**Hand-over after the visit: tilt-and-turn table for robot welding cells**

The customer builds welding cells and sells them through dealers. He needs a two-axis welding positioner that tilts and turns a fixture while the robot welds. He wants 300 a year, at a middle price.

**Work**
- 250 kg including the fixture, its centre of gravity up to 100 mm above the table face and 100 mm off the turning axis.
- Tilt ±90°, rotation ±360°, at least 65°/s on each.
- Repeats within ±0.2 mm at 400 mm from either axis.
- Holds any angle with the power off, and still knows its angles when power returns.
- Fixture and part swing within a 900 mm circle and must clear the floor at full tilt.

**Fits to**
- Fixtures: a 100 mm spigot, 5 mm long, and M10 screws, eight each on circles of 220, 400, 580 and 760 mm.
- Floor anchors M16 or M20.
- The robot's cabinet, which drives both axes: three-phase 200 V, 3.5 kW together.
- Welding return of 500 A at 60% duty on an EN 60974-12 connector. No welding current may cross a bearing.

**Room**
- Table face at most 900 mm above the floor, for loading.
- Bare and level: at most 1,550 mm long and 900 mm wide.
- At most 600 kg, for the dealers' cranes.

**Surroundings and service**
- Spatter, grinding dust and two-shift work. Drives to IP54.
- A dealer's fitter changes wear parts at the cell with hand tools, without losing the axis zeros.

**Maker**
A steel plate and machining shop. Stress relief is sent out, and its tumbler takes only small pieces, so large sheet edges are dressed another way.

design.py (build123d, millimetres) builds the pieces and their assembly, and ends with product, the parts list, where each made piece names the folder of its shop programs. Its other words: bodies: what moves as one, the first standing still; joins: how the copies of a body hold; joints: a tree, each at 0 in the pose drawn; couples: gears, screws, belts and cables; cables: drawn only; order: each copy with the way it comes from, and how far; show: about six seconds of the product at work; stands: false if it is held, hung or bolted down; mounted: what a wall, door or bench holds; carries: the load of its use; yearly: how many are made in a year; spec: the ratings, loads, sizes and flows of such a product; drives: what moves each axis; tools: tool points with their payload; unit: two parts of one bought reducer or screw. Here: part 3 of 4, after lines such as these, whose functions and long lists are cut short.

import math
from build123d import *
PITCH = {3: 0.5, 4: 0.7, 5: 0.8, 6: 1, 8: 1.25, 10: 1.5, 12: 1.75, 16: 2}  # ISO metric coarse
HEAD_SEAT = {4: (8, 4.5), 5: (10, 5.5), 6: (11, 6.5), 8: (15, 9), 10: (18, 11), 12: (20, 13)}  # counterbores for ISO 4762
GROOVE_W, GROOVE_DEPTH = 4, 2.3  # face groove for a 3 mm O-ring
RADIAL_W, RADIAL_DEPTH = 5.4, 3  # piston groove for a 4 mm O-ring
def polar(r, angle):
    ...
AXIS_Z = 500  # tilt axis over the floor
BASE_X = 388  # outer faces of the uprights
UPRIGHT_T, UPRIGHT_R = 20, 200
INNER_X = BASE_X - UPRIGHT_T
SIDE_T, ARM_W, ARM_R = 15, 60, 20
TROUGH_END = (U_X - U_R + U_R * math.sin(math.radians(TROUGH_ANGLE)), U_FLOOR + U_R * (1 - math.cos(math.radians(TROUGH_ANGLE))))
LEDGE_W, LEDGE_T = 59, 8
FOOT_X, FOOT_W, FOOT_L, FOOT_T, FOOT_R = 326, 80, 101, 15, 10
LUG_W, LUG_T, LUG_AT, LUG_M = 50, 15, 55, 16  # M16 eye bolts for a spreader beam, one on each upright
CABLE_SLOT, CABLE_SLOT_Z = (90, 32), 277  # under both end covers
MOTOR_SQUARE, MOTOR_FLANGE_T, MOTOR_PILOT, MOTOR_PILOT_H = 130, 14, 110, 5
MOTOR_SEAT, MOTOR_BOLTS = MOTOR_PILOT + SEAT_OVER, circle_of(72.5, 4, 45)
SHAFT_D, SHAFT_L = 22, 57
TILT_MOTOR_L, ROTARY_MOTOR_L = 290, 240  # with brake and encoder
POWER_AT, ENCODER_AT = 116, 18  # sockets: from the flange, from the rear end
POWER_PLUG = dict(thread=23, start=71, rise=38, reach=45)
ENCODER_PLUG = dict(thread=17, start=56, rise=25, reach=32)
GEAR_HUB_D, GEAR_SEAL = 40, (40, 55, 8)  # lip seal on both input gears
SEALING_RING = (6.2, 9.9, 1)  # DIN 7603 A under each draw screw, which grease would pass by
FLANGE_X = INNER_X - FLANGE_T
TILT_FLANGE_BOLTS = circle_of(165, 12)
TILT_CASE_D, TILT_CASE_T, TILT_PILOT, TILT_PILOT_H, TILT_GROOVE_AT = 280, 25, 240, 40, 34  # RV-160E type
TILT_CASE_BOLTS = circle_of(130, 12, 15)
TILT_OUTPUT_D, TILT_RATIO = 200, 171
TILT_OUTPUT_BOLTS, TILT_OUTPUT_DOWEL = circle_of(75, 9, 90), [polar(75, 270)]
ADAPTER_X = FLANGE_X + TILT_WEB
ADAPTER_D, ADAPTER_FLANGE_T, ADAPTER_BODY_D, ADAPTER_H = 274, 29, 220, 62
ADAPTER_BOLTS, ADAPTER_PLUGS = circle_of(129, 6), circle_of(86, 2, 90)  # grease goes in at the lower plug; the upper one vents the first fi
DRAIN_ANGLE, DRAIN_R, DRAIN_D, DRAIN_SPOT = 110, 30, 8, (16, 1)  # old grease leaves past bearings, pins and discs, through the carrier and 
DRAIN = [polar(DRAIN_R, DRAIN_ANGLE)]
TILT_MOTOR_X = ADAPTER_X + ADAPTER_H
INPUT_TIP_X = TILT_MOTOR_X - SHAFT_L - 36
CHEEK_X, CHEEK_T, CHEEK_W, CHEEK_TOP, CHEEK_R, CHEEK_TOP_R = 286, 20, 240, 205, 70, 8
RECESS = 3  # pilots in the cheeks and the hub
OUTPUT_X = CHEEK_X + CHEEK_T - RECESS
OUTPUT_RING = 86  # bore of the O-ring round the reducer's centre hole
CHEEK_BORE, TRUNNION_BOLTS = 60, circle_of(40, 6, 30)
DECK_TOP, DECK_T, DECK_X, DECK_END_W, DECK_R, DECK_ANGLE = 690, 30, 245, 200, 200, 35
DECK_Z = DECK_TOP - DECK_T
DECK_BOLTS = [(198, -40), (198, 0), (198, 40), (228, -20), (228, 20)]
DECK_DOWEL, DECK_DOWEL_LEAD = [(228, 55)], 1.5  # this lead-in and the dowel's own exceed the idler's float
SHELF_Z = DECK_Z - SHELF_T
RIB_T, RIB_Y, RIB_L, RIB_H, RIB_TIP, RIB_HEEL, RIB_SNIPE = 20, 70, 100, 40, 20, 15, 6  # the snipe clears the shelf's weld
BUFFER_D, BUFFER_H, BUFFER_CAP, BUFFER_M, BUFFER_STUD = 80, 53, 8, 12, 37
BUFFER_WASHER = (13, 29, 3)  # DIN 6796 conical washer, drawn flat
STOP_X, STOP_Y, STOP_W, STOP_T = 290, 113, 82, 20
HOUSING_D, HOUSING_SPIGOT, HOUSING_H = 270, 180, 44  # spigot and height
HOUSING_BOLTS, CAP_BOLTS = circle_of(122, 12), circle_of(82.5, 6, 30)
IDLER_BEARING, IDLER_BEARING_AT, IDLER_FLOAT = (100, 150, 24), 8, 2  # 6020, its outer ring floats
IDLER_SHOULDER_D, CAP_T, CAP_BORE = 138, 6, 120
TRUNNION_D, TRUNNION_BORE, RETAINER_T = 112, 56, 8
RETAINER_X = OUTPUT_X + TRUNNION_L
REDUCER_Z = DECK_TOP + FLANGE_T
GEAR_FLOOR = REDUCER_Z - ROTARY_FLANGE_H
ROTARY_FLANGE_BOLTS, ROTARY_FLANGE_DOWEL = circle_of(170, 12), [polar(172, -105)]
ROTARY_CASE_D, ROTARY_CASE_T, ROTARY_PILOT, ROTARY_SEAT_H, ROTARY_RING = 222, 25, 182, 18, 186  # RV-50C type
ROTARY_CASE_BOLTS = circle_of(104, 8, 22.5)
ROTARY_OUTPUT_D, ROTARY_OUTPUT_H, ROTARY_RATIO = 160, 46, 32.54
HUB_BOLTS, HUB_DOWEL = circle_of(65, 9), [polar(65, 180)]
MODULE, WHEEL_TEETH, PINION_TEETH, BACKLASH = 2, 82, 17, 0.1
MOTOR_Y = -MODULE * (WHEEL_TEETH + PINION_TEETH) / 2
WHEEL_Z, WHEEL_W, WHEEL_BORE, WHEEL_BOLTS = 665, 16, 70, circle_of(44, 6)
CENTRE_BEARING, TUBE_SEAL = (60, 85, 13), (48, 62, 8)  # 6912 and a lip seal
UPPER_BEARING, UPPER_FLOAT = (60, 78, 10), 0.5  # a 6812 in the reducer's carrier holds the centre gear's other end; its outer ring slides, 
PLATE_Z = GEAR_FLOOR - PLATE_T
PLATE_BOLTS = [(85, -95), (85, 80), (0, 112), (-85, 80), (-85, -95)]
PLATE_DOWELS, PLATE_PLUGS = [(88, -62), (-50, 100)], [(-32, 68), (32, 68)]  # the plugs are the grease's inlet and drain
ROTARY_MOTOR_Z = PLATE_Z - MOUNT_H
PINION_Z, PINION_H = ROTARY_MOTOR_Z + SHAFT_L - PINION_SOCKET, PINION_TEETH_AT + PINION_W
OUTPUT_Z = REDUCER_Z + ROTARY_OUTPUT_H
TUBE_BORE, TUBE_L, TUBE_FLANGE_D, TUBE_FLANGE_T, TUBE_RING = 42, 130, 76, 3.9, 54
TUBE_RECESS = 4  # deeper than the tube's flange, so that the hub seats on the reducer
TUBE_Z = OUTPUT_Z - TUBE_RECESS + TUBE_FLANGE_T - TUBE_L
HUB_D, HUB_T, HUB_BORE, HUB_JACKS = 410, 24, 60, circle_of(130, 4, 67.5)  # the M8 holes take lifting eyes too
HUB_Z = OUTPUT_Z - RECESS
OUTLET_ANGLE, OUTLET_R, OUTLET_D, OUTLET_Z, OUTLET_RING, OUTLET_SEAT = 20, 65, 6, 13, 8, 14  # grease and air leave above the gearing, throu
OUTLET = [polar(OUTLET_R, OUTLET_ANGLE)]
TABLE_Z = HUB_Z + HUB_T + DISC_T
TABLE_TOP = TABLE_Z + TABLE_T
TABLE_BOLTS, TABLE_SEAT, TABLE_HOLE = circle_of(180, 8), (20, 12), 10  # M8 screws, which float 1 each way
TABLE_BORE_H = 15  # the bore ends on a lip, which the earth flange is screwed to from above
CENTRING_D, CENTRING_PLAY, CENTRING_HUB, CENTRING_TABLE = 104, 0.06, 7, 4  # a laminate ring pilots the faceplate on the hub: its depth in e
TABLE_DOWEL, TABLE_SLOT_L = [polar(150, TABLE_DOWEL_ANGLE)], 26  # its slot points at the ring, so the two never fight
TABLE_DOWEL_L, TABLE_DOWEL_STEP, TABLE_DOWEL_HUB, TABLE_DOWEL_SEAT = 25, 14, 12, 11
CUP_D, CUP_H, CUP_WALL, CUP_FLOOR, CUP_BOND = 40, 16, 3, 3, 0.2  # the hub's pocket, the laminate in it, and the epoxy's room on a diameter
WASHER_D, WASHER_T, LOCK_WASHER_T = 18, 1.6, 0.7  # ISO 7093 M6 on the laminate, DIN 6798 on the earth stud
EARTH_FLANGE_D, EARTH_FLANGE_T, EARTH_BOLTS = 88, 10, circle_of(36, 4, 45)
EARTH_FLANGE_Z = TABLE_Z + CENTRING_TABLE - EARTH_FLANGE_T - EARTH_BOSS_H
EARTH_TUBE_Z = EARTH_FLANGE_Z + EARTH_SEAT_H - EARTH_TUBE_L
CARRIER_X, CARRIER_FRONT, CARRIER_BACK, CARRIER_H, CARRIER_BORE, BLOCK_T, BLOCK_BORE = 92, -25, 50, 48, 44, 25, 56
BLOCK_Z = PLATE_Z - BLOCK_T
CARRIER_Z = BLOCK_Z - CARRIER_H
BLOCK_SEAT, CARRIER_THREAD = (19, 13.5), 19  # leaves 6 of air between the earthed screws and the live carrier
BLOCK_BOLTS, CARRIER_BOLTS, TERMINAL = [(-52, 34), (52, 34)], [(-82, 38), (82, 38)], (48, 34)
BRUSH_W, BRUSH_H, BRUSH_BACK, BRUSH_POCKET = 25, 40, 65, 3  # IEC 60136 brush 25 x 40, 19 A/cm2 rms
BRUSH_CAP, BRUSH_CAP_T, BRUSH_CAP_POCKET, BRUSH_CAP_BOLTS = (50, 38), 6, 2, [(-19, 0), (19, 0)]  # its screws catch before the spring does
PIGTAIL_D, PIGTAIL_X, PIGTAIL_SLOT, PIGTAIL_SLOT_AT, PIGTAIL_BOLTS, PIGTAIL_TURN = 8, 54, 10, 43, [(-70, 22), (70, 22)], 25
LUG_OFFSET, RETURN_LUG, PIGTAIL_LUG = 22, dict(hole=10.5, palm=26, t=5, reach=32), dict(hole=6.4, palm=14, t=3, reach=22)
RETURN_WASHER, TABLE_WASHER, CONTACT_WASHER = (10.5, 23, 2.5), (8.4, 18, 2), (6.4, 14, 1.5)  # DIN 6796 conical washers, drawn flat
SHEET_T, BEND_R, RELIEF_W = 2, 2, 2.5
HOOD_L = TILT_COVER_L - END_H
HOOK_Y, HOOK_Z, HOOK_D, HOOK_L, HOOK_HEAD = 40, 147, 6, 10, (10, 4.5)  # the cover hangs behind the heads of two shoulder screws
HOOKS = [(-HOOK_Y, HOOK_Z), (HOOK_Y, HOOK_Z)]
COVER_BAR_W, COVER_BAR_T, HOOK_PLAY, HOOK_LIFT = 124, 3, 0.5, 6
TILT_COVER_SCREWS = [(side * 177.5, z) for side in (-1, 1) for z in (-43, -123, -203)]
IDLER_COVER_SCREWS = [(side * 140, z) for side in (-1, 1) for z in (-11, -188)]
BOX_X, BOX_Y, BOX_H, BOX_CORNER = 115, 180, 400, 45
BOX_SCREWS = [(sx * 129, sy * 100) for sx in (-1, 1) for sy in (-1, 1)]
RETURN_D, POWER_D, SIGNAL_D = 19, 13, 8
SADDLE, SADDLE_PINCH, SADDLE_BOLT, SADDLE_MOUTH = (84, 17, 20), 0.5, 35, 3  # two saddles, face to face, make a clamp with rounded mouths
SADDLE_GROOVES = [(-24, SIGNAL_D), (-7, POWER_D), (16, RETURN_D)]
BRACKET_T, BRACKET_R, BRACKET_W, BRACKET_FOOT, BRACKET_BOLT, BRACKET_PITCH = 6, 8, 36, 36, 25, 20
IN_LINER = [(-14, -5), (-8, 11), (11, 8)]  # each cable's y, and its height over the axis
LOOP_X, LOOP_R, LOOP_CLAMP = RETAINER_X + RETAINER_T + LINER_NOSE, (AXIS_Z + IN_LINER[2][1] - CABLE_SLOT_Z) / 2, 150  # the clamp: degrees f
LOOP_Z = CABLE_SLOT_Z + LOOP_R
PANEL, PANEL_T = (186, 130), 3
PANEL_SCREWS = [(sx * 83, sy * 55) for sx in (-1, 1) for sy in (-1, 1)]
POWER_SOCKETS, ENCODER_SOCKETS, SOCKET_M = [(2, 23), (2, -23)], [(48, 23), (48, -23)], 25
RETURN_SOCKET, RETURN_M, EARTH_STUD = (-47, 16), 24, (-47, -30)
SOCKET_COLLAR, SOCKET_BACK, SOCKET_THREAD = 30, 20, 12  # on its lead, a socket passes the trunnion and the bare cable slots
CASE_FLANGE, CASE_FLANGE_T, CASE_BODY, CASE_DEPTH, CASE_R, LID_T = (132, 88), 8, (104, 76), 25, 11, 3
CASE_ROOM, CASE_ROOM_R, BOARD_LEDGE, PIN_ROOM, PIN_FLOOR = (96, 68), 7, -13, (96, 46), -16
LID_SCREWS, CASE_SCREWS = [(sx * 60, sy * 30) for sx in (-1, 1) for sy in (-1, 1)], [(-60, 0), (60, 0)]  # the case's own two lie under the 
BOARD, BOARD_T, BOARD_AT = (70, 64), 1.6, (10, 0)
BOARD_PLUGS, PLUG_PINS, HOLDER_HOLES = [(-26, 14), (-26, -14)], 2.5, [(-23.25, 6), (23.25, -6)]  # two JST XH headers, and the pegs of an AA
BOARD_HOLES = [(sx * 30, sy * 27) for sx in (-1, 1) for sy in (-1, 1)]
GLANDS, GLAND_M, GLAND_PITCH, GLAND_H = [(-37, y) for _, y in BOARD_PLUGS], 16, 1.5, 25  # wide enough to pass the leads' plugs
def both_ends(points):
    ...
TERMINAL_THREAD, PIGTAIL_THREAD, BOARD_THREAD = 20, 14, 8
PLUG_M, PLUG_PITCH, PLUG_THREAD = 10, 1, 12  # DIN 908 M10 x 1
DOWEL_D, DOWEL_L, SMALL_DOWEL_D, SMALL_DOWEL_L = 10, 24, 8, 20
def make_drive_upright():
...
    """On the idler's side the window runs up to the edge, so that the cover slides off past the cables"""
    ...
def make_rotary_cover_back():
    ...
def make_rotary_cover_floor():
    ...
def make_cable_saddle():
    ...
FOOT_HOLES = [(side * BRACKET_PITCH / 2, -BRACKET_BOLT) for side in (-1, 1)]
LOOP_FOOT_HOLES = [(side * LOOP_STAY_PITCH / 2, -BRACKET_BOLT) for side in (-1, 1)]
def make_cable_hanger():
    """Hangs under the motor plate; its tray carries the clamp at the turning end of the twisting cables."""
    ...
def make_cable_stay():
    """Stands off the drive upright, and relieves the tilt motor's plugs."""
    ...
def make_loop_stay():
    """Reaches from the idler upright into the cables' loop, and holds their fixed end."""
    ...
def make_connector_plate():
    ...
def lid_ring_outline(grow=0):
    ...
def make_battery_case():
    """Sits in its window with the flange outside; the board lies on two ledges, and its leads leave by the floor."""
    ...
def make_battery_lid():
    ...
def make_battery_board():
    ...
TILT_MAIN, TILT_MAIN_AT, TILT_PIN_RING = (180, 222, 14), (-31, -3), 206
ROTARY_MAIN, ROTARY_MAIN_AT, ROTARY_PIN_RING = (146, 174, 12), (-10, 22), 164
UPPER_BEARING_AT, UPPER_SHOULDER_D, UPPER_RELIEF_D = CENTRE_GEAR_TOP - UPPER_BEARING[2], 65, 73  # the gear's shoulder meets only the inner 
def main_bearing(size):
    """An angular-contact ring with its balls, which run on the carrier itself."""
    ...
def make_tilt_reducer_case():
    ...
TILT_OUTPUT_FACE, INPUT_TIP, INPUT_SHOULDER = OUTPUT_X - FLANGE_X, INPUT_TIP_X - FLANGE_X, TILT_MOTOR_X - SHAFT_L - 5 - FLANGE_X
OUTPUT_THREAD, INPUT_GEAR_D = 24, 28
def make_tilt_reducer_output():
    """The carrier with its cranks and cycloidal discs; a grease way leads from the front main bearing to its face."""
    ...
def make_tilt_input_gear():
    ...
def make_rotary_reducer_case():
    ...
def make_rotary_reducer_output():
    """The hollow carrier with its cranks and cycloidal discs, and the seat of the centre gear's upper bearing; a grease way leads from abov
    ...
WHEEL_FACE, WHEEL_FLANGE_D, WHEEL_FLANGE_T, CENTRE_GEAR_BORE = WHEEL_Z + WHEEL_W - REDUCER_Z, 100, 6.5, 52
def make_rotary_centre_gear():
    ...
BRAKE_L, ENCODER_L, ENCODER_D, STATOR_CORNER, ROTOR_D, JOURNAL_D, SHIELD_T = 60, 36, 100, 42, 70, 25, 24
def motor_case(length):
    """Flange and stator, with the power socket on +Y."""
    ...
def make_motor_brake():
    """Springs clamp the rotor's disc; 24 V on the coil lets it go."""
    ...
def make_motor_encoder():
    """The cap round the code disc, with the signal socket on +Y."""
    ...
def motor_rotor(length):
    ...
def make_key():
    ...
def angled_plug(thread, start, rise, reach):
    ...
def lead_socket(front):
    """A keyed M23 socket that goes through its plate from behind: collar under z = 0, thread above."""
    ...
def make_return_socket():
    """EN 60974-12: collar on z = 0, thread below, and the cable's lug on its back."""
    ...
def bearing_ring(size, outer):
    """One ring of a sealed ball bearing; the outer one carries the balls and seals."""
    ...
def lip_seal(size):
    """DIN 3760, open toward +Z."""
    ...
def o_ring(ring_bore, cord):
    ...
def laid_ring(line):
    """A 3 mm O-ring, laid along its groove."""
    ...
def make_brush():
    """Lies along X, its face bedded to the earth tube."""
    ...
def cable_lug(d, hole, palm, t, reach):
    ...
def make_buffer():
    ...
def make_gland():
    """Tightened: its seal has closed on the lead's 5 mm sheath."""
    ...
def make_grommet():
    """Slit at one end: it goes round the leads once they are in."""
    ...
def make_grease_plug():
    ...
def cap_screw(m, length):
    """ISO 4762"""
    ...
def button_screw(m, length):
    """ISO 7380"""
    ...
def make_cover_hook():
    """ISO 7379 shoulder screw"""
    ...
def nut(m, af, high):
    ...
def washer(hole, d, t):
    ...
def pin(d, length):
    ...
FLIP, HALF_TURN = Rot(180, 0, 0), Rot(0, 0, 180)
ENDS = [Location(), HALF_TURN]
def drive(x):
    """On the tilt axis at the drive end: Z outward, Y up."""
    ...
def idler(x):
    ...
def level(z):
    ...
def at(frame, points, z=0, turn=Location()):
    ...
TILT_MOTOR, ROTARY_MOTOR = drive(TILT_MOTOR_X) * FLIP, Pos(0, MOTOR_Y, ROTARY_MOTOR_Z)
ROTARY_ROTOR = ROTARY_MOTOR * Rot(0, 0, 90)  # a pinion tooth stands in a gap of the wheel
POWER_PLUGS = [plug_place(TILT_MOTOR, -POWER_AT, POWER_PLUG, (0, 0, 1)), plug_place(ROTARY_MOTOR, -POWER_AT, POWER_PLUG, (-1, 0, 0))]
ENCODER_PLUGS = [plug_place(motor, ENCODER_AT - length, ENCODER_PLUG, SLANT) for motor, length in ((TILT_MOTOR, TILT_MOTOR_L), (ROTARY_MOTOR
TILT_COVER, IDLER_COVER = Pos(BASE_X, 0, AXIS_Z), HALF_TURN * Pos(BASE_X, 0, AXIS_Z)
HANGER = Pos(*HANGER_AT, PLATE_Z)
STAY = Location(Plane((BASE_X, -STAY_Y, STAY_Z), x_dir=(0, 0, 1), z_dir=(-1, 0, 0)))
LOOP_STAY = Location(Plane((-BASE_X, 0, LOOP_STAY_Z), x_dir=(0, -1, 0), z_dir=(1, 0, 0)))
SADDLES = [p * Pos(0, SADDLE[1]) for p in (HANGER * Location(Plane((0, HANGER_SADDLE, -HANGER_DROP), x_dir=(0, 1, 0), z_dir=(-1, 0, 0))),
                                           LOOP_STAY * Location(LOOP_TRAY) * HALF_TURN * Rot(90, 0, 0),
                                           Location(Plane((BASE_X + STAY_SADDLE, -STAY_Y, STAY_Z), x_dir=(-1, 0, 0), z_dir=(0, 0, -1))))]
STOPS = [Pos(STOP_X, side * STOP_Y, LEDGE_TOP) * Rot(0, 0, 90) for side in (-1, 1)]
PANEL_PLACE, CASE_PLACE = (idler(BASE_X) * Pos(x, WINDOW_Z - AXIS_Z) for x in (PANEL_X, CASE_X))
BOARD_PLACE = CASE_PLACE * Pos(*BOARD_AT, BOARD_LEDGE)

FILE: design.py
RETURN_TERMINALS = [Pos(*TERMINAL, CARRIER_Z), PANEL_PLACE * Pos(*RETURN_SOCKET, PANEL_T - SOCKET_BACK) * Rot(0, 0, 90)]
PIGTAIL_TERMINALS = [Pos(*bolt, CARRIER_Z) * Rot(0, 0, turn) for bolt, turn in zip(PIGTAIL_BOLTS, (PIGTAIL_TURN, 180 - PIGTAIL_TURN))]
DRAW_SCREWS = [drive(INPUT_TIP_X) * FLIP, Pos(0, MOTOR_Y, PINION_Z + PINION_H - HEAD_SEAT[6][1])]
BRUSH_Z = BLOCK_Z - BRUSH_H / 2
BRUSH_CAPS = [side(CARRIER_X) * Pos(0, BRUSH_Z - AXIS_Z) for side in (drive, idler)]
LIP_Z = TABLE_TOP - TABLE_BORE_H
RING_SQUEEZE = GROOVE_DEPTH / 2  # an O-ring's middle, under the face of its groove

if __name__ == "__main__":
    side_plate, ledge, foot, shelf, rib = make_side_plate(), make_ledge(), make_foot(), make_shelf(), make_rib()
    stop_block, buffer, sleeve, brush, spring = make_stop_block(), make_buffer(), make_insulating_sleeve(), make_brush(), make_brush_spring()
    lug, cover_hook, table_nut, brush_cap = make_lifting_lug(), make_cover_hook(), make_faceplate_nut(), make_brush_cap()
    saddle, grommet, gland, key, grease_plug = make_cable_saddle(), make_grommet(), make_gland(), make_key(), make_grease_plug()
    dowel, small_dowel, gear_seal = pin(DOWEL_D, DOWEL_L), pin(SMALL_DOWEL_D, SMALL_DOWEL_L), lip_seal(GEAR_SEAL)
    sealing_ring, pigtail_lug, contact_washer = washer(*SEALING_RING), cable_lug(PIGTAIL_D + 3, **PIGTAIL_LUG), washer(*CONTACT_WASHER)
    return_lug, return_washer = cable_lug(RETURN_D, **RETURN_LUG), washer(*RETURN_WASHER)
    brake, encoder, tilt_bearing, rotary_bearing = make_motor_brake(), make_motor_encoder(), main_bearing(TILT_MAIN), main_bearing(ROTARY_MAIN)
    power_plug, encoder_plug = angled_plug(**POWER_PLUG), angled_plug(**ENCODER_PLUG)
    power_socket, encoder_socket, socket_nut = lead_socket(29), lead_socket(23), nut(SOCKET_M, 30, 5)
    screw = {size: cap_screw(*size) for size in ((4, 12), (5, 16), (5, 25), (5, 40), (6, 16), (6, 25), (6, 45), (6, 50), (6, 65), (8, 30), (8, 40), (8, 45), (8, 70),
                                                 (10, 25), (10, 30), (10, 100), (12, 25), (12, 30), (12, 35), (12, 45))}
    button = {size: button_screw(*size) for size in ((3, 8), (5, 12), (5, 20), (6, 12))}
    table_washer, block_washer = washer(*TABLE_WASHER), washer(6.4, WASHER_D, WASHER_T)
    buffer_washer, buffer_nut = washer(*BUFFER_WASHER), nut(BUFFER_M, 18, 10.8)
    assembly = Compound(children=[
        drive(INNER_X) * make_drive_upright(),  # Drive upright-1
        idler(INNER_X) * make_idler_upright(),  # Idler upright-1
        *[end * Location(Plane.XZ.offset(UPRIGHT_R)) * side_plate for end in ENDS],  # Side plate
        Location() * make_trough(),  # Trough-1
        Location() * make_floor_plate(),  # Floor plate-1
        *[end * Pos(INNER_X - LEDGE_W / 2, 0, TROUGH_END[1]) * ledge for end in ENDS],  # Ledge
        *[end * Pos(x, UPRIGHT_R + SIDE_T) * foot for end in ENDS for x in (-FOOT_X, FOOT_X)],  # Foot
        *[end * Pos(BASE_X + LUG_AT, 0, AXIS_Z + UPRIGHT_R - LUG_T) * Rot(0, 0, -90) * lug for end in ENDS],  # Lifting lug
        *[p * stop_block for p in STOPS],  # Stop block
        *[p * level(STOP_T) * buffer for p in STOPS],  # Buffer
        *[p * FLIP * buffer_washer for p in STOPS],  # Buffer washer
        *[p * level(-BUFFER_WASHER[2]) * FLIP * buffer_nut for p in STOPS],  # Buffer nut
        *[side(INNER_X) * Pos(0, CABLE_SLOT_Z - AXIS_Z) * grommet for side in (drive, idler)],  # Grommet

        drive(FLANGE_X) * make_tilt_flange(),  # Tilt flange-1
        *[p * screw[12, 25] for p in at(drive(FLANGE_X), TILT_FLANGE_BOLTS, HEAD_SEAT[12][1], FLIP)],  # Tilt flange screw
        drive(FLANGE_X) * make_tilt_reducer_case(),  # Tilt reducer case-1
        drive(FLANGE_X) * make_tilt_reducer_output(),  # Tilt reducer output-1
        *[drive(FLANGE_X + z) * tilt_bearing for z in TILT_MAIN_AT],  # Tilt main bearing
        drive(FLANGE_X) * make_tilt_input_gear(),  # Tilt input gear-1
        *[p * screw[12, 45] for p in at(drive(FLANGE_X), TILT_CASE_BOLTS, -TILT_CASE_T, FLIP)],  # Tilt reducer screw
        drive(FLANGE_X + TILT_GROOVE_AT) * o_ring(TILT_PILOT - 2 * RADIAL_DEPTH, 4),  # Pilot O-ring-1
        drive(ADAPTER_X) * make_tilt_adapter(),  # Tilt motor adapter-1
        *[p * screw[8, 45] for p in at(drive(ADAPTER_X), ADAPTER_BOLTS, ADAPTER_FLANGE_T)],  # Adapter screw
        drive(ADAPTER_X + ADAPTER_SEAL_Z + GEAR_SEAL[2]) * FLIP * gear_seal,  # Gear seal-1
        *[p * grease_plug for p in at(drive(TILT_MOTOR_X), ADAPTER_PLUGS) + at(level(PLATE_Z), PLATE_PLUGS, 0, FLIP) + [level(HUB_Z) * Location(OUTLET_MOUTH)]
          + at(drive(CHEEK_X), DRAIN, DRAIN_SPOT[1], FLIP)],  # Grease plug
        TILT_MOTOR * motor_case(TILT_MOTOR_L),  # Tilt motor-1
        TILT_MOTOR * level(BRAKE_L + ENCODER_L - TILT_MOTOR_L) * brake,  # Tilt brake-1
        TILT_MOTOR * level(ENCODER_L - TILT_MOTOR_L) * encoder,  # Tilt encoder-1
        TILT_MOTOR * motor_rotor(TILT_MOTOR_L),  # Tilt motor rotor-1
        *[p * key for p in (TILT_MOTOR, ROTARY_ROTOR)],  # Key
        *[p * screw[8, 30] for p in at(drive(TILT_MOTOR_X), MOTOR_BOLTS, MOTOR_FLANGE_T)],  # Tilt motor screw
        *[p * sealing_ring for p in DRAW_SCREWS],  # Sealing ring
        DRAW_SCREWS[0] * level(SEALING_RING[2]) * screw[6, 50],  # Input gear screw-1

        drive(CHEEK_X) * make_drive_cheek(),  # Drive cheek-1
        idler(CHEEK_X) * make_idler_cheek(),  # Idler cheek-1
        *[end * Pos(SHELF_X, 0, SHELF_Z) * shelf for end in ENDS],  # Shelf
        *[end * Pos(CHEEK_X, y, SHELF_Z) * Rot(90, 0, 0) * rib for end in ENDS for y in (-RIB_Y, RIB_Y + RIB_T)],  # Rib
        drive(OUTPUT_X - RING_SQUEEZE) * o_ring(OUTPUT_RING, 3),  # Output O-ring-1
        *[p * screw[12, 35] for p in at(drive(CHEEK_X), TILT_OUTPUT_BOLTS, 0, FLIP)],  # Cheek screw
        *[p * dowel for p in at(drive(OUTPUT_X), TILT_OUTPUT_DOWEL, -DOWEL_L / 2)],  # Cheek dowel

        idler(FLANGE_X) * make_idler_housing(),  # Idler housing-1
        *[p * screw[10, 25] for p in at(idler(FLANGE_X), HOUSING_BOLTS, HEAD_SEAT[10][1], FLIP)],  # Housing screw
        idler(OUTPUT_X) * make_trunnion(),  # Trunnion-1
        idler(FLANGE_X + IDLER_BEARING_AT) * bearing_ring(IDLER_BEARING, False),  # Idler bearing inner-1
        idler(FLANGE_X + IDLER_BEARING_AT) * bearing_ring(IDLER_BEARING, True),  # Idler bearing outer-1
        idler(RETAINER_X) * make_retaining_ring(),  # Retaining ring-1
        *[p * screw[10, 100] for p in at(idler(RETAINER_X), TRUNNION_BOLTS, RETAINER_T)],  # Trunnion screw
        idler(RETAINER_X + RETAINER_T) * make_cable_liner(),  # Cable liner-1
        idler(FLANGE_X + HOUSING_H) * make_bearing_cap(),  # Bearing cap-1
        *[p * screw[6, 16] for p in at(idler(FLANGE_X + HOUSING_H), CAP_BOLTS, CAP_T)],  # Cap screw

        level(DECK_Z) * make_deck(),  # Deck-1
        *[p * screw[12, 45] for p in at(level(SHELF_Z), both_ends(DECK_BOLTS), 0, FLIP)],  # Deck screw
        *[p * dowel for p in at(level(DECK_Z), both_ends(DECK_DOWEL), -DOWEL_L / 2)],  # Deck dowel
        level(GEAR_FLOOR) * make_rotary_flange(),  # Rotary flange-1
        *[p * screw[12, 30] for p in at(level(REDUCER_Z), ROTARY_FLANGE_BOLTS, -HEAD_SEAT[12][1])],  # Rotary flange screw
        *[p * dowel for p in at(level(DECK_TOP), ROTARY_FLANGE_DOWEL, -DOWEL_L / 2)],  # Flange dowel
        level(REDUCER_Z - RING_SQUEEZE) * o_ring(ROTARY_RING, 3),  # Case O-ring-1
        level(REDUCER_Z) * make_rotary_reducer_case(),  # Rotary reducer case-1
        level(REDUCER_Z) * make_rotary_reducer_output(),  # Rotary reducer output-1
        *[level(REDUCER_Z + z) * rotary_bearing for z in ROTARY_MAIN_AT],  # Rotary main bearing
        level(REDUCER_Z) * make_rotary_centre_gear(),  # Rotary centre gear-1
        *[p * screw[8, 40] for p in at(level(REDUCER_Z), ROTARY_CASE_BOLTS, ROTARY_CASE_T)],  # Rotary reducer screw
        level(WHEEL_Z) * make_centre_wheel(),  # Centre wheel-1
        *[p * screw[6, 16] for p in at(level(WHEEL_Z), WHEEL_BOLTS, HEAD_SEAT[6][1], FLIP)],  # Wheel screw
        level(PLATE_Z + BEARING_FLOOR) * bearing_ring(CENTRE_BEARING, False),  # Centre bearing inner-1
        level(PLATE_Z + BEARING_FLOOR) * bearing_ring(CENTRE_BEARING, True),  # Centre bearing outer-1
        level(REDUCER_Z + UPPER_BEARING_AT) * bearing_ring(UPPER_BEARING, False),  # Upper bearing inner-1
        level(REDUCER_Z + UPPER_BEARING_AT) * bearing_ring(UPPER_BEARING, True),  # Upper bearing outer-1
        level(PLATE_Z) * make_motor_plate(),  # Motor plate-1
        level(GEAR_FLOOR - RING_SQUEEZE) * laid_ring(gear_ring_outline()),  # Gear room O-ring-1
        *[p * small_dowel for p in at(level(GEAR_FLOOR), PLATE_DOWELS, -SMALL_DOWEL_L / 2)],  # Plate dowel
        *[p * screw[8, 45] for p in at(level(PLATE_Z), PLATE_BOLTS, 0, FLIP)],  # Plate screw
        Pos(0, MOTOR_Y, PLATE_Z + RECESS) * gear_seal,  # Gear seal-2
        level(PLATE_Z) * lip_seal(TUBE_SEAL),  # Tube seal-1
        ROTARY_MOTOR * make_motor_mount(),  # Motor mount-1
        ROTARY_MOTOR * motor_case(ROTARY_MOTOR_L),  # Rotary motor-1
        ROTARY_MOTOR * level(BRAKE_L + ENCODER_L - ROTARY_MOTOR_L) * brake,  # Rotary brake-1
        ROTARY_MOTOR * level(ENCODER_L - ROTARY_MOTOR_L) * encoder,  # Rotary encoder-1
        ROTARY_ROTOR * motor_rotor(ROTARY_MOTOR_L),  # Rotary motor rotor-1
        ROTARY_ROTOR * level(PINION_Z - ROTARY_MOTOR_Z) * make_pinion(),  # Pinion-1
        DRAW_SCREWS[1] * level(SEALING_RING[2]) * screw[6, 45],  # Pinion screw-1
        *[p * screw[8, 70] for p in at(ROTARY_MOTOR, MOTOR_BOLTS, -MOTOR_FLANGE_T, FLIP)],  # Rotary motor screw
        *[p * power_plug for p in POWER_PLUGS],  # Power plug
        *[p * encoder_plug for p in ENCODER_PLUGS],  # Encoder plug

        level(OUTPUT_Z - TUBE_RECESS - RING_SQUEEZE) * o_ring(TUBE_RING, 3),  # Tube O-ring-1
        level(TUBE_Z) * make_centre_tube(),  # Centre tube-1
        level(HUB_Z) * make_hub(),  # Hub-1
        *[p * screw[10, 30] for p in at(level(HUB_Z + HUB_T), HUB_BOLTS, -HEAD_SEAT[10][1])],  # Hub screw
        *[p * dowel for p in at(level(OUTPUT_Z), HUB_DOWEL, -DOWEL_L / 2)],  # Hub dowel
        Pos(*OUTLET[0], OUTPUT_Z + RING_SQUEEZE) * o_ring(OUTLET_RING, 3),  # Outlet O-ring-1
        level(HUB_Z + HUB_T - CENTRING_HUB) * make_centring_ring(),  # Centring ring-1
        Pos(*TABLE_DOWEL[0], HUB_Z + HUB_T - TABLE_DOWEL_HUB) * make_insulating_dowel(),  # Insulating dowel-1
        level(HUB_Z + HUB_T) * make_insulating_disc(),  # Insulating disc-1
        level(TABLE_Z) * make_faceplate(),  # Faceplate-1
        *[p * sleeve for p in at(level(HUB_Z), TABLE_BOLTS, CUP_H)],  # Insulating sleeve
        *[p * table_nut for p in at(level(HUB_Z), TABLE_BOLTS, CUP_H - CUP_FLOOR)],  # Faceplate nut
        *[p * table_washer for p in at(level(TABLE_TOP), TABLE_BOLTS, -TABLE_SEAT[1])],  # Faceplate washer
        *[p * screw[8, 40] for p in at(level(TABLE_TOP), TABLE_BOLTS, TABLE_WASHER[2] - TABLE_SEAT[1])],  # Faceplate screw
        level(EARTH_FLANGE_Z) * make_earth_flange(),  # Earth flange-1
        *[p * contact_washer for p in at(level(LIP_Z), EARTH_BOLTS)],  # Earth flange washer
        *[p * screw[6, 16] for p in at(level(LIP_Z), EARTH_BOLTS, CONTACT_WASHER[2])],  # Earth flange screw
        level(EARTH_TUBE_Z) * make_earth_tube(),  # Earth tube-1
        level(TUBE_Z) * make_insulating_bush(),  # Insulating bush-1
        level(BLOCK_Z) * make_insulating_block(),  # Insulating block-1
        *[p * block_washer for p in at(level(BLOCK_Z), BLOCK_BOLTS, BLOCK_SEAT[1], FLIP)],  # Block washer
        *[p * screw[6, 25] for p in at(level(BLOCK_Z), BLOCK_BOLTS, BLOCK_SEAT[1] - WASHER_T, FLIP)],  # Block screw
        level(CARRIER_Z) * make_brush_carrier(),  # Brush carrier-1
        *[p * screw[6, 65] for p in at(level(CARRIER_Z), CARRIER_BOLTS, 0, FLIP)],  # Carrier screw
        *[end * level(BRUSH_Z) * brush for end in ENDS],  # Brush
        *[end * Pos(BRUSH_BACK - BRUSH_POCKET, 0, BRUSH_Z) * Rot(0, 90, 0) * spring for end in ENDS],  # Brush spring
        *[p * brush_cap for p in BRUSH_CAPS],  # Brush cap
        *[p * screw[5, 25] for cap in BRUSH_CAPS for p in at(cap, BRUSH_CAP_BOLTS, BRUSH_CAP_T)],  # Brush cap screw
        *[p * pigtail_lug for p in PIGTAIL_TERMINALS],  # Pigtail lug
        *[p * level(-PIGTAIL_LUG["t"]) * FLIP * contact_washer for p in PIGTAIL_TERMINALS],  # Pigtail washer
        *[p * level(-PIGTAIL_LUG["t"] - CONTACT_WASHER[2]) * FLIP * screw[6, 16] for p in PIGTAIL_TERMINALS],  # Pigtail screw
        *[p * return_lug for p in RETURN_TERMINALS],  # Cable lug
        *[p * level(-RETURN_LUG["t"]) * FLIP * return_washer for p in RETURN_TERMINALS],  # Terminal washer
        *[p * level(-RETURN_LUG["t"] - RETURN_WASHER[2]) * FLIP * screw[10, 25] for p in RETURN_TERMINALS],  # Terminal screw

        HANGER * make_cable_hanger(),  # Cable hanger-1
        LOOP_STAY * make_loop_stay(),  # Loop stay-1
        STAY * make_cable_stay(),  # Cable stay-1
        *[p * screw[5, 16] for bracket, holes in ((HANGER, FOOT_HOLES), (LOOP_STAY, LOOP_FOOT_HOLES), (STAY, FOOT_HOLES)) for p in at(bracket, holes, -BRACKET_T, FLIP)],  # Bracket screw
        *[p * half * saddle for p in SADDLES for half in (FLIP, Location())],  # Cable saddle
        *[p * Pos(side * SADDLE_BOLT, SADDLE[1]) * Rot(-90, 0, 0) * screw[5, 40] for p in SADDLES for side in (-1, 1)],  # Saddle screw
        PANEL_PLACE * make_connector_plate(),  # Connector plate-1
        *[p * button[5, 12] for p in at(PANEL_PLACE, PANEL_SCREWS, PANEL_T)],  # Connector plate screw
        *[p * power_socket for p in at(PANEL_PLACE, POWER_SOCKETS)],  # Power socket
        *[p * encoder_socket for p in at(PANEL_PLACE, ENCODER_SOCKETS)],  # Encoder socket
        *[p * socket_nut for p in at(PANEL_PLACE, POWER_SOCKETS + ENCODER_SOCKETS, PANEL_T)],  # Socket nut
        PANEL_PLACE * Pos(*RETURN_SOCKET, PANEL_T) * make_return_socket(),  # Return socket-1
        PANEL_PLACE * Pos(*RETURN_SOCKET) * FLIP * nut(RETURN_M, 36, 12),  # Return socket nut-1
        PANEL_PLACE * Pos(*EARTH_STUD, PANEL_T) * FLIP * pin(6, 16),  # Earth stud-1
        PANEL_PLACE * Pos(*EARTH_STUD) * FLIP * washer(6.4, 11, LOCK_WASHER_T),  # Earth lock washer-1
        PANEL_PLACE * Pos(*EARTH_STUD, -LOCK_WASHER_T) * FLIP * nut(6, 10, 5.2),  # Earth nut-1
        CASE_PLACE * make_battery_case(),  # Battery case-1
        *[p * screw[4, 12] for p in at(CASE_PLACE, CASE_SCREWS, CASE_FLANGE_T - HEAD_SEAT[4][1])],  # Case screw
        *[p * gland for p in at(CASE_PLACE, GLANDS, -CASE_DEPTH, FLIP)],  # Gland
        BOARD_PLACE * make_battery_board(),  # Battery board-1
        *[p * button[3, 8] for p in at(BOARD_PLACE, BOARD_HOLES, BOARD_T)],  # Board screw
        CASE_PLACE * level(CASE_FLANGE_T - RING_SQUEEZE) * laid_ring(lid_ring_outline()),  # Lid O-ring-1
        CASE_PLACE * level(CASE_FLANGE_T) * make_battery_lid(),  # Battery lid-1
        *[p * button[5, 20] for p in at(CASE_PLACE, LID_SCREWS, CASE_FLANGE_T + LID_T)],  # Lid screw

        TILT_COVER * make_tilt_hood(),  # Tilt hood-1
        TILT_COVER * make_tilt_cover_floor(),  # Tilt cover floor-1
        drive(BASE_X + HOOD_L) * make_tilt_cover_end(),  # Tilt cover end-1
        drive(BASE_X + HOOK_L - HOOK_PLAY - COVER_BAR_T) * make_cover_bar(),  # Cover bar-1
        *[p * cover_hook for p in at(drive(BASE_X), HOOKS)],  # Cover hook
        *[p * button[5, 12] for p in at(drive(BASE_X), TILT_COVER_SCREWS, SHEET_T)],  # Tilt cover screw
        IDLER_COVER * make_idler_hood(),  # Idler hood-1
        IDLER_COVER * make_idler_cover_end(),  # Idler cover end-1
        *[p * button[5, 12] for p in at(idler(BASE_X), IDLER_COVER_SCREWS, SHEET_T)],  # Idler cover screw
        level(DECK_Z) * make_rotary_cover_front(),  # Rotary cover front-1
        HALF_TURN * level(DECK_Z) * make_rotary_cover_back(),  # Rotary cover back-1
        level(DECK_Z - BOX_H) * make_rotary_cover_floor(),  # Rotary cover floor-1
        *[p * button[6, 12] for p in at(level(DECK_Z), BOX_SCREWS, -SHEET_T, FLIP)],  # Rotary cover screw
    ])

# ================================================================ product
BLUE, DARK, SILVER, BRIGHT, BLACK, ZINC = "#1c5fd8 paint", "#4c4c4e paint", "#d2ced3 paint", "steel", "blackened steel", "zinc steel"
S235, C45, DC01, GEAR_STEEL, BRASS, LAMINATE, ACETAL = "mild steel S235", "steel C45", "steel DC01", "case-hardening steel 16MnCr5", "brass C360", "phenolic laminate", "acetal (POM)"

MADE = {
    "Drive upright": (S235, BLUE), "Idler upright": (S235, BLUE), "Side plate": (S235, BLUE), "Trough": (S235, BLUE), "Floor plate": (S235, BLUE),
    "Ledge": (S235, BLUE), "Foot": (S235, BLUE), "Lifting lug": (S235, BLUE), "Stop block": (S235, BLUE),
    "Tilt flange": (C45, ZINC), "Tilt motor adapter": (C45, BRIGHT),
    "Drive cheek": (S235, DARK), "Idler cheek": (S235, DARK), "Shelf": (S235, DARK), "Rib": (S235, DARK), "Deck": (S235, BLUE),
    "Idler housing": (C45, ZINC), "Bearing cap": (C45, BLACK), "Trunnion": (C45, BLACK), "Retaining ring": (C45, BLACK),
    "Rotary flange": (C45, ZINC), "Motor plate": (C45, BRIGHT), "Motor mount": (C45, BRIGHT), "Centre wheel": (GEAR_STEEL, BRIGHT), "Pinion": (GEAR_STEEL, BRIGHT), "Centre tube": (C45, BRIGHT),
    "Hub": (C45, BLACK), "Faceplate": (C45, ZINC), "Faceplate nut": (C45, ZINC), "Earth flange": (BRASS, "brass"), "Earth tube": (BRASS, "brass"), "Brush carrier": (BRASS, "brass"),
    "Insulating disc": (LAMINATE, "#6b4423 plastic"), "Insulating sleeve": (LAMINATE, "#3a2616 plastic"), "Insulating bush": (LAMINATE, "#6b4423 plastic"), "Insulating block": (LAMINATE, "#6b4423 plastic"),
    "Centring ring": (LAMINATE, "#6b4423 plastic"), "Insulating dowel": (LAMINATE, "#6b4423 plastic"), "Brush cap": (LAMINATE, "#6b4423 plastic"),
    "Brush spring": ("stainless steel 304", "stainless steel"),
    "Tilt hood": (DC01, SILVER), "Tilt cover floor": (DC01, SILVER), "Tilt cover end": (DC01, SILVER), "Cover bar": (DC01, SILVER), "Idler hood": (DC01, SILVER), "Idler cover end": (DC01, SILVER),
    "Rotary cover front": (DC01, SILVER), "Rotary cover back": (DC01, SILVER), "Rotary cover floor": (DC01, SILVER),
    "Cable hanger": (S235, ZINC), "Cable stay": (S235, ZINC), "Loop stay": (S235, ZINC), "Connector plate": (DC01, ZINC), "Cable saddle": (ACETAL, "black plastic"), "Cable liner": (ACETAL, "black plastic"),
    "Battery case": (ACETAL, "black plastic"), "Battery lid": (DC01, ZINC), "Battery board": ("FR4", "green plastic"),
}
# Cap screws are class 12.9 and go in with thread locker, but for those on conical washers; the faceplate's get 16 N m, and the M6 on laminate 4.
STANDARD = {  # name: (size, copies)
    "Tilt flange screw": ("ISO4762 M12x25", 12), "Tilt reducer screw": ("ISO4762 M12x45", 12), "Adapter screw": ("ISO4762 M8x45", 6), "Tilt motor screw": ("ISO4762 M8x30", 4),
    "Input gear screw": ("ISO4762 M6x50", 1), "Cheek screw": ("ISO4762 M12x35", 9),
    "Housing screw": ("ISO4762 M10x25", 12), "Trunnion screw": ("ISO4762 M10x100", 6), "Cap screw": ("ISO4762 M6x16", 6), "Deck screw": ("ISO4762 M12x45", 10),
    "Rotary flange screw": ("ISO4762 M12x30", 12), "Rotary reducer screw": ("ISO4762 M8x40", 8), "Wheel screw": ("ISO4762 M6x16", 6), "Plate screw": ("ISO4762 M8x45", 5),
    "Pinion screw": ("ISO4762 M6x45", 1), "Rotary motor screw": ("ISO4762 M8x70", 4), "Hub screw": ("ISO4762 M10x30", 9), "Faceplate screw": ("ISO4762 M8x40", 8),
    "Earth flange screw": ("ISO4762 M6x16", 4), "Brush cap screw": ("ISO4762 M5x25", 4), "Block screw": ("ISO4762 M6x25", 2), "Carrier screw": ("ISO4762 M6x65", 2),
    "Terminal screw": ("ISO4762 M10x25", 2), "Pigtail screw": ("ISO4762 M6x16", 2), "Bracket screw": ("ISO4762 M5x16", 6), "Saddle screw": ("ISO4762 M5x40", 6),
    "Connector plate screw": ("ISO7380 M5x12", 4), "Case screw": ("ISO4762 M4x12", 2), "Lid screw": ("ISO7380 M5x20", 4), "Board screw": ("ISO7380 M3x8", 4),
    "Tilt cover screw": ("ISO7380 M5x12", 6), "Idler cover screw": ("ISO7380 M5x12", 4), "Rotary cover screw": ("ISO7380 M6x12", 4),
    "Cheek dowel": ("ISO2338 10x24", 1), "Deck dowel": ("ISO2338 10x24", 2), "Flange dowel": ("ISO2338 10x24", 1), "Hub dowel": ("ISO2338 10x24", 1), "Plate dowel": ("ISO2338 8x20", 2),
    "Return socket nut": ("ISO4035 M24x1.5", 1), "Earth stud": ("STUD M6x16", 1), "Earth nut": ("ISO4032 M6", 1), "Buffer nut": ("ISO4032 M12", 2), "Gland": ("GLAND M16", 2),
    "Pilot O-ring": ("ORING 234x4", 1), "Output O-ring": ("ORING 86x3", 1), "Case O-ring": ("ORING 186x3", 1), "Tube O-ring": ("ORING 54x3", 1), "Outlet O-ring": ("ORING 8x3", 1),
}
TILT_REDUCER = "RV-160E type cycloidal reducer 171:1, 1568 N m (7840 in an emergency stop), with main bearings and input gear"
ROTARY_REDUCER = "RV-50C type hollow cycloidal reducer 32.54:1, 490 N m, with main bearings and centre gear"
TILT_SERVO = "AC servo motor 130 flange 200 V 2 kW, 12.7 N m at 1500 rpm (3000 at most) IP65, with thermal protector, 24 V brake 16 N m and multi-turn absolute encoder"
ROTARY_SERVO = "AC servo motor 130 flange 200 V 1.5 kW 2000 rpm IP65, with thermal protector, 24 V brake 8 N m and multi-turn absolute encoder"


def copies(name, *numbers):
    """Copies of a piece by number; all of a standard part's, or the only one, if none are given."""
    return [f"{name}-{k}" for k in numbers or range(1, STANDARD.get(name, (0, 1))[1] + 1)]


def all_of(*names):
    return [copy for name in names for copy in copies(name)]


def bought(name, material, finish, grams, threads=()):
    return {"bought": name, "material": material, "finish": finish, "grams": grams, **({"threads": list(threads)} if threads else {})}


def threads(points, d, z0, z1, pitch=None, male=False):
    return [{"male": male, "d": d, "pitch": pitch or PITCH[d], "from": [x, y, z0], "to": [x, y, z1]} for x, y in points]


def socket_thread(z, plug):
    return [{"male": True, "d": plug["thread"], "pitch": 1, "from": [0, plug["start"] + 12, z], "to": [0, plug["start"] - 3, z]}]


CENTRE = [(0, 0)]
SLEEVES, TABLE_NUTS, TABLE_WASHERS = (copies(name, *range(1, len(TABLE_BOLTS) + 1)) for name in ("Insulating sleeve", "Faceplate nut", "Faceplate washer"))
EARTH_WASHERS, SOCKET_NUTS = (copies(name, 1, 2, 3, 4) for name in ("Earth flange washer", "Socket nut"))
UNITS = {
    "Tilt reducer case": bought(TILT_REDUCER, "steel", BLACK, 7700),
    "Tilt main bearing": bought(TILT_REDUCER, "steel", BRIGHT, 900),
    "Tilt reducer output": bought(TILT_REDUCER, "steel", BLACK, 16900, threads(TILT_OUTPUT_BOLTS, 12, TILT_OUTPUT_FACE, TILT_OUTPUT_FACE + OUTPUT_THREAD)),
    "Tilt input gear": bought(TILT_REDUCER, "steel", BRIGHT, 550),
    "Rotary reducer case": bought(ROTARY_REDUCER, "steel", BLACK, 4800),
    "Rotary main bearing": bought(ROTARY_REDUCER, "steel", BRIGHT, 400),
    "Rotary reducer output": bought(ROTARY_REDUCER, "steel", BLACK, 9000, threads(HUB_BOLTS, 10, ROTARY_OUTPUT_H, ROTARY_OUTPUT_H - OUTPUT_THREAD)),
    "Rotary centre gear": bought(ROTARY_REDUCER, "steel", BRIGHT, 1200, threads(WHEEL_BOLTS, 6, WHEEL_FACE, WHEEL_FACE + WHEEL_FLANGE_T)),
    "Tilt motor": bought(TILT_SERVO, "aluminium", "black paint", 8200, socket_thread(-POWER_AT, POWER_PLUG)),
    "Tilt brake": bought(TILT_SERVO, "steel", "black paint", 1900),
    "Tilt encoder": bought(TILT_SERVO, "aluminium", "black paint", 300, socket_thread(ENCODER_AT - ENCODER_L, ENCODER_PLUG)),
    "Tilt motor rotor": bought(TILT_SERVO, "steel", BRIGHT, 4000, threads(CENTRE, 6, SHAFT_L, SHAFT_L - 19)),
    "Rotary motor": bought(ROTARY_SERVO, "aluminium", "black paint", 5600, socket_thread(-POWER_AT, POWER_PLUG)),
    "Rotary brake": bought(ROTARY_SERVO, "steel", "black paint", 1900),
    "Rotary encoder": bought(ROTARY_SERVO, "aluminium", "black paint", 300, socket_thread(ENCODER_AT - ENCODER_L, ENCODER_PLUG)),
    "Rotary motor rotor": bought(ROTARY_SERVO, "steel", BRIGHT, 2700, threads(CENTRE, 6, SHAFT_L, SHAFT_L - 19)),
    "Idler bearing inner": bought("ball bearing 6020-2RS C3 100 x 150 x 24", "steel", BRIGHT, 450),
    "Idler bearing outer": bought("ball bearing 6020-2RS C3 100 x 150 x 24", "steel", BRIGHT, 800),
    "Centre bearing inner": bought("ball bearing 6912 C3 60 x 85 x 13", "steel", BRIGHT, 70),
    "Centre bearing outer": bought("ball bearing 6912 C3 60 x 85 x 13", "steel", BRIGHT, 120),
    "Upper bearing inner": bought("ball bearing 6812 C3 60 x 78 x 10", "steel", BRIGHT, 40),
    "Upper bearing outer": bought("ball bearing 6812 C3 60 x 78 x 10", "steel", BRIGHT, 65),
    "Gear seal": bought("lip seal DIN 3760 40 x 55 x 8 NBR", "rubber NBR", "black rubber", 16),
    "Tube seal": bought("lip seal DIN 3760 48 x 62 x 8 NBR", "rubber NBR", "black rubber", 18),
    "Gear room O-ring": bought("O-ring 195 x 3 NBR", "rubber NBR", "black rubber", 6),
    "Lid O-ring": bought("O-ring 105 x 3 NBR", "rubber NBR", "black rubber", 3),
    "Sealing ring": bought("sealing ring DIN 7603 A 6 x 10 x 1", "copper", "copper", 0.4),
    "Key": bought("parallel key DIN 6885 A 6 x 6 x 25", "steel", BRIGHT, 7),
    "Faceplate washer": bought("conical spring washer DIN 6796 M8", "steel", BLACK, 3),
    "Block washer": bought("washer ISO 7093 M6, 6.4 x 18 x 1.6", "steel", ZINC, 3),
    "Earth lock washer": bought("toothed lock washer DIN 6798 A M6", "steel", ZINC, 0.4),
    "Terminal washer": bought("conical spring washer DIN 6796 M10", "steel", ZINC, 6),
    "Earth flange washer": bought("conical spring washer DIN 6796 M6", "steel", ZINC, 1.4),
    "Cover hook": bought("shoulder screw ISO 7379 6 x 10, M5", "steel", BLACK, 6, threads(CENTRE, 5, 0, -9.5, male=True)),
    "Socket nut": bought("lock nut M25 x 1.5, 30 across flats", "brass", "nickel", 12, threads(CENTRE, SOCKET_M, 0, 5, 1.5)),
    "Pigtail washer": bought("conical spring washer DIN 6796 M6", "steel", ZINC, 1.4),
    "Grease plug": bought("screw plug DIN 908 M10 x 1 with sealing ring", "steel", ZINC, 7, threads(CENTRE, PLUG_M, 0, -8, PLUG_PITCH, True)),
    "Buffer": bought("polyurethane stop buffer 80 x 53, 95 Shore A, with steel cap, steel base and stud M12 x 37; 700 J and 90 kN at 16 mm", "TPU", "black rubber", 665, threads(CENTRE, BUFFER_M, 0, -BUFFER_STUD, male=True)),
    "Buffer washer": bought("conical spring washer DIN 6796 M12", "steel", ZINC, 12),
    "Grommet": bought("split oblong cable grommet 90 x 32 EPDM", "rubber EPDM", "black rubber", 14),
    "Brush": bought("copper-graphite brush 25 x 40, 250 A, with 35 mm2 pigtail", "copper", "copper", 220),
    "Pigtail lug": bought("angled cable lug 35 mm2 M6", "copper", "copper", 18),
    "Cable lug": bought("angled cable lug 95 mm2 M10", "copper", "copper", 70),
    "Power plug": bought("keyed angled plug M23, 8 poles, 630 V 30 A", "zinc", "nickel", 140, threads(CENTRE, POWER_PLUG["thread"], 0, 12, 1)),
    "Encoder plug": bought("keyed angled plug M17, 9 poles, 60 V 3 A", "zinc", "nickel", 60, threads(CENTRE, ENCODER_PLUG["thread"], 0, 12, 1)),
    "Power socket": bought("keyed rear-mounted socket M23, 8 poles, 630 V 30 A, IP67", "zinc", "nickel", 80, threads(CENTRE, SOCKET_M, 0, SOCKET_THREAD, 1.5, True)),
    "Encoder socket": bought("keyed rear-mounted socket M23, 12 poles, 160 V 7 A, IP67", "zinc", "nickel", 65, threads(CENTRE, SOCKET_M, 0, SOCKET_THREAD, 1.5, True)),
    "Return socket": bought("insulated welding socket EN 60974-12, 70-95 mm2, 500 A", "brass", "black plastic", 150,
                            threads(CENTRE, RETURN_M, 0, -SOCKET_BACK, 1.5, True) + threads(CENTRE, 10, -SOCKET_BACK, TERMINAL_THREAD - SOCKET_BACK)),
}

UP, DOWN, RIGHT, LEFT, FRONT, BACK = [0, 0, 1], [0, 0, -1], [1, 0, 0], [-1, 0, 0], [0, -1, 0], [0, 1, 0]
OFF_LOOP = [-math.sin(math.radians(LOOP_CLAMP)), 0, math.cos(math.radians(LOOP_CLAMP))]


def put(what, way=None, travel=40):
    step = {"put": what if isinstance(what, list) else [what] if what.startswith("@") or what[-1].isdigit() else copies(what)}
    return {**step, "from": way, "travel": travel} if way else step


def group(name, *steps):
    return {"group": name, "steps": list(steps)}


def spot(place, *point):
    return list((place * Pos(*point)).position)


def outlet(body, place, plug):
    """Where a cable leaves an angled plug, and its way there."""
    start, ahead = (Vector(spot(place, plug["reach"] + k, 0, plug["rise"])) for k in (0, 1))
    return [body, list(start), list(ahead - start)]


def through_saddle(body, place, groove, way):
    return [body, spot(place, SADDLE_GROOVES[groove][0], 0, 0), way]


def to_socket(point):
    return ["base", spot(PANEL_PLACE, *point, -SOCKET_BACK), LEFT]


def at_lug(body, terminal, way):
    return [body, spot(terminal, -LUG_OFFSET, 0, -RETURN_LUG["reach"]), way]


def twisting_cable(groove, end, finish, *start):
    """From the cradle through the trunnion, round the loop in the idler cover and down under the trough."""
    (y, high), (slot_y, d) = IN_LINER[groove], SADDLE_GROOVES[groove]

    def in_loop(angle):
        """Its own place in the liner eases into the loop on the way to the clamp."""
        ease = (1 + math.cos(math.pi * angle / LOOP_CLAMP)) / 2
        out, up = polar(LOOP_R + (AXIS_Z + high - LOOP_Z - LOOP_R) * ease, 90 - angle)
        return Vector(-LOOP_X - out, slot_y + (y - slot_y) * ease, LOOP_Z + up)

    loop = [["base", list(in_loop(angle)), list((in_loop(angle + 1) - in_loop(angle - 1)).normalized())] for angle in range(0, LOOP_CLAMP + 1, 30)]
    return {"d": d, "finish": finish, "through": [
        *start, through_saddle("cradle", SADDLES[0], groove, LEFT), ["cradle", [-CHEEK_X, y, AXIS_Z + high], LEFT], *loop,
        ["base", [-LOOP_X, slot_y, CABLE_SLOT_Z], RIGHT], ["base", [-INNER_X, slot_y, CABLE_SLOT_Z], RIGHT],
        ["base", [-302, slot_y, 239], [0.5, 0, -0.87]], ["base", [-255, (slot_y + end[1][1]) / 2, 155], [0, 0.6, -0.8]], end]}


def tilt_cable(start, groove, y, socket, finish, *more):
    """From the tilt motor through its saddle and the drive upright, and under the trough."""
    end = to_socket(socket)
    return {"d": SADDLE_GROOVES[groove][1], "finish": finish, "through": [
        start, *more, through_saddle("base", SADDLES[2], groove, DOWN), ["base", [BASE_X, y, CABLE_SLOT_Z], LEFT],
        ["base", [330, y, 215], DOWN], ["base", [330, y, 130], DOWN], ["base", [250, y, end[1][2]], LEFT], end]}


def battery_leads(plug, gland, socket):
    """Red from pin 1, black from pin 2; their common sheath, which the gland seals on, isn't drawn"""
    return [{"d": 1.5, "finish": finish, "through": [
        ["base", spot(BOARD_PLACE, plug[0] + side * PLUG_PINS / 2, plug[1], BOARD_T + 7), LEFT],
        *[["base", spot(CASE_PLACE, gland[0], gland[1] + side, z), RIGHT] for z in (BOARD_LEDGE, -CASE_DEPTH - GLAND_H)],
        ["base", spot(PANEL_PLACE, socket[0] + 6, socket[1] + side * PLUG_PINS, -SOCKET_BACK), LEFT]]}
        for side, finish in ((1, "red rubber"), (-1, "black rubber"))]


def earth_lead(socket):
    return {"d": 3.5, "finish": "green rubber", "through": [["base", spot(PANEL_PLACE, socket[0] - 8, socket[1], -SOCKET_BACK), RIGHT], ["base", spot(PANEL_PLACE, *EARTH_STUD, PANEL_T - 16), LEFT]]}


def pigtail(side, terminal):
    """From the brush down through the carrier's slot, and up into its lug."""
    return {"d": PIGTAIL_D, "finish": "copper", "through": [["cradle", [side * PIGTAIL_X, 0, BLOCK_Z - BRUSH_H], DOWN], ["cradle", [side * PIGTAIL_X, 0, CARRIER_Z - PIGTAIL_LUG["reach"]], DOWN],
                                                            ["cradle", spot(terminal, -LUG_OFFSET, 0, -PIGTAIL_LUG["reach"]), UP]]}


product = {
    "name": "Two-axis welding positioner",
    "yearly": 300,
    "pieces": {
        **{name: {"folder": name.lower().replace(" ", "_"), "material": material, "finish": finish} for name, (material, finish) in MADE.items()},
        **{name: {"bought": size, **({"finish": BLACK} if size.startswith("ISO4762") else {})} for name, (size, _) in STANDARD.items()},
        **UNITS,
    },
    "bodies": {
        "base": ["Drive upright-1"],
        "cradle": all_of("Tilt reducer output", "Drive cheek", "Idler cheek", "Output O-ring", "Cheek screw", "Cheek dowel", "Trunnion", "Idler bearing inner", "Retaining ring",
                         "Trunnion screw", "Deck", "Deck screw", "Deck dowel", "Rotary flange", "Rotary flange screw", "Flange dowel", "Case O-ring", "Rotary reducer case", "Rotary reducer screw",
                         "Centre bearing outer", "Motor plate", "Gear room O-ring", "Plate dowel", "Plate screw", "Tube seal", "Motor mount", "Rotary motor", "Rotary brake", "Rotary encoder",
                         "Rotary motor screw", "Insulating block", "Block screw", "Brush carrier", "Carrier screw", "Brush cap screw", "Pigtail screw", "Cable lug", "Terminal washer",
                         "Cable hanger", "Cable liner", "Rotary cover front", "Rotary cover back", "Rotary cover floor", "Rotary cover screw")
        + [c for name in ("Shelf", "Rotary main bearing", "Block washer", "Brush", "Brush spring", "Brush cap", "Pigtail lug", "Pigtail washer", "Bracket screw", "Cable saddle", "Saddle screw") for c in copies(name, 1, 2)]
        + copies("Rib", 1, 2, 3, 4) + copies("Grease plug", 3, 4, 6) + ["Gear seal-2", "Power plug-2", "Encoder plug-2", "Terminal screw-1"],
        "table": all_of("Rotary reducer output", "Tube O-ring", "Centre tube", "Hub", "Hub screw", "Hub dowel", "Insulating disc", "Faceplate", "Faceplate screw", "Earth flange", "Earth flange screw",
                        "Earth tube", "Insulating bush", "Centring ring", "Insulating dowel", "Outlet O-ring", "Upper bearing outer") + ["Grease plug-5"] + SLEEVES + TABLE_NUTS + TABLE_WASHERS + EARTH_WASHERS,
        "tilt rotor": all_of("Tilt motor rotor", "Tilt input gear", "Sealing ring", "Input gear screw", "Key"),
        "centre gear": all_of("Rotary centre gear", "Centre wheel", "Wheel screw", "Centre bearing inner", "Upper bearing inner"),
        "rotary rotor": all_of("Rotary motor rotor", "Pinion", "Pinion screw") + ["Sealing ring-2", "Key-2"],
    },
    "joins": [
        # MAG fillets on the base and cheeks
        *[[upright, f"Side plate-{k}", "weld"] for upright in ("Drive upright-1", "Idler upright-1") for k in (1, 2)],
        *[[piece, f"Side plate-{k}", "weld"] for piece in ("Trough-1", "Floor plate-1", "Ledge-1", "Ledge-2") for k in (1, 2)],
        *[[ledge, "Trough-1", "weld"] for ledge in copies("Ledge", 1, 2)], *[["Floor plate-1", upright, "weld"] for upright in all_of("Drive upright", "Idler upright")],
        ["Ledge-1", "Drive upright-1", "weld"], ["Ledge-2", "Idler upright-1", "weld"], ["Lifting lug-1", "Drive upright-1", "weld"], ["Lifting lug-2", "Idler upright-1", "weld"],
        *[[block, on, "weld"] for block in copies("Stop block", 1, 2) for on in ("Ledge-1", "Drive upright-1")],
        *[[f"Foot-{k}", f"Side plate-{2 if k < 3 else 1}", "weld"] for k in (1, 2, 3, 4)],
        *[[piece, other, "weld"] for cheek, shelf, ribs in (("Drive cheek-1", "Shelf-1", (1, 2)), ("Idler cheek-1", "Shelf-2", (3, 4)))
          for piece, other in [(shelf, cheek)] + [(rib, on) for rib in copies("Rib", *ribs) for on in (cheek, shelf)]],
        # TIG seams on the covers, dressed flush
        ["Tilt hood-1", "Tilt cover floor-1", "weld"], ["Tilt hood-1", "Tilt cover end-1", "weld"], ["Tilt cover floor-1", "Tilt cover end-1", "weld"], ["Tilt hood-1", "Cover bar-1", "weld"],
        ["Idler hood-1", "Idler cover end-1", "weld"],
        ["Rotary cover front-1", "Rotary cover back-1", "weld"], ["Rotary cover front-1", "Rotary cover floor-1", "weld"], ["Rotary cover back-1", "Rotary cover floor-1", "weld"],
        ["Earth tube-1", "Earth flange-1", "press"], ["Insulating dowel-1", "Hub-1", "press"],
        # epoxy keeps cups and nuts in the hub while the faceplate is off; the screws pull both on to their shoulders
        *[[*pair, "glue"] for sleeve, table_nut in zip(SLEEVES, TABLE_NUTS) for pair in ((sleeve, "Hub-1"), (table_nut, sleeve))],
        ["Idler bearing inner-1", "Trunnion-1", "press"], ["Centre bearing inner-1", "Rotary centre gear-1", "press"], ["Upper bearing inner-1", "Rotary centre gear-1", "press"],
        ["Gear seal-1", "Tilt motor adapter-1", "press"], ["Gear seal-2", "Motor plate-1", "press"], ["Tube seal-1", "Motor plate-1", "press"], ["Insulating bush-1", "Centre tube-1", "press"],
        ["Cheek dowel-1", "Tilt reducer output-1", "press"], ["Hub dowel-1", "Rotary reducer output-1", "press"], ["Flange dowel-1", "Deck-1", "press"],
        *[[f"Deck dowel-{k}", f"Shelf-{k}", "press"] for k in (1, 2)], *[[dowel, "Motor plate-1", "press"] for dowel in copies("Plate dowel")],
        ["Earth stud-1", "Connector plate-1", "press"],
        ["Grommet-1", "Drive upright-1", "snap"], ["Grommet-2", "Idler upright-1", "snap"],
    ],
    "joints": [
        {"name": "tilt", "type": "hinge", "on": "base", "moves": "cradle", "at": [0, 0, AXIS_Z], "axis": RIGHT, "range": [-90, 90]},
        {"name": "rotation", "type": "hinge", "on": "cradle", "moves": "table", "at": [0, 0, REDUCER_Z], "axis": UP, "range": [-360, 360]},
        {"name": "tilt rotor", "type": "hinge", "on": "base", "moves": "tilt rotor", "at": [TILT_MOTOR_X, 0, AXIS_Z], "axis": RIGHT},
        {"name": "centre gear", "type": "hinge", "on": "cradle", "moves": "centre gear", "at": [0, 0, WHEEL_Z], "axis": UP},
        {"name": "rotary rotor", "type": "hinge", "on": "cradle", "moves": "rotary rotor", "at": [0, MOTOR_Y, ROTARY_MOTOR_Z], "axis": UP},
    ],
    "couples": [
        {"follows": "tilt rotor", "drive": "tilt", "ratio": TILT_RATIO, "between": ["Tilt input gear-1", "Tilt reducer output-1"], "unit": True},
        {"follows": "centre gear", "drive": "rotation", "ratio": ROTARY_RATIO, "between": ["Rotary centre gear-1", "Rotary reducer output-1"], "unit": True},
        {"follows": "rotary rotor", "drive": "centre gear", "ratio": -WHEEL_TEETH / PINION_TEETH, "between": ["Pinion-1", "Centre wheel-1"]},
    ],
    "drives": [
        # 12.7 N m x 171 x 0.8 would be 1740: the reducer sets both ratings; full speed, 2220 rpm, lasts two seconds
        {"joint": "tilt", "by": ["Tilt motor-1", "Tilt motor rotor-1"], "rated": 1568, "peak": 3920, "speed": 78, "brake": True},
        # 7.2 N m x 157 x 0.8 would be 900: the reducer sets both ratings
        {"joint": "rotation", "by": ["Rotary motor-1", "Rotary motor rotor-1"], "rated": 490, "peak": 1225, "speed": 76.4, "brake": True},
    ],
    # the rated load's centre lies 100 over the face and 100 off the axis
    "tools": [{"on": "Faceplate-1", "at": [0, -100, TABLE_TOP + 100], "payload_kg": 250}],
    "carries": [{"on": ["Faceplate-1"], "newtons": 2450}],
    "stands": False,
    "mounted": copies("Foot", 1, 2, 3, 4),
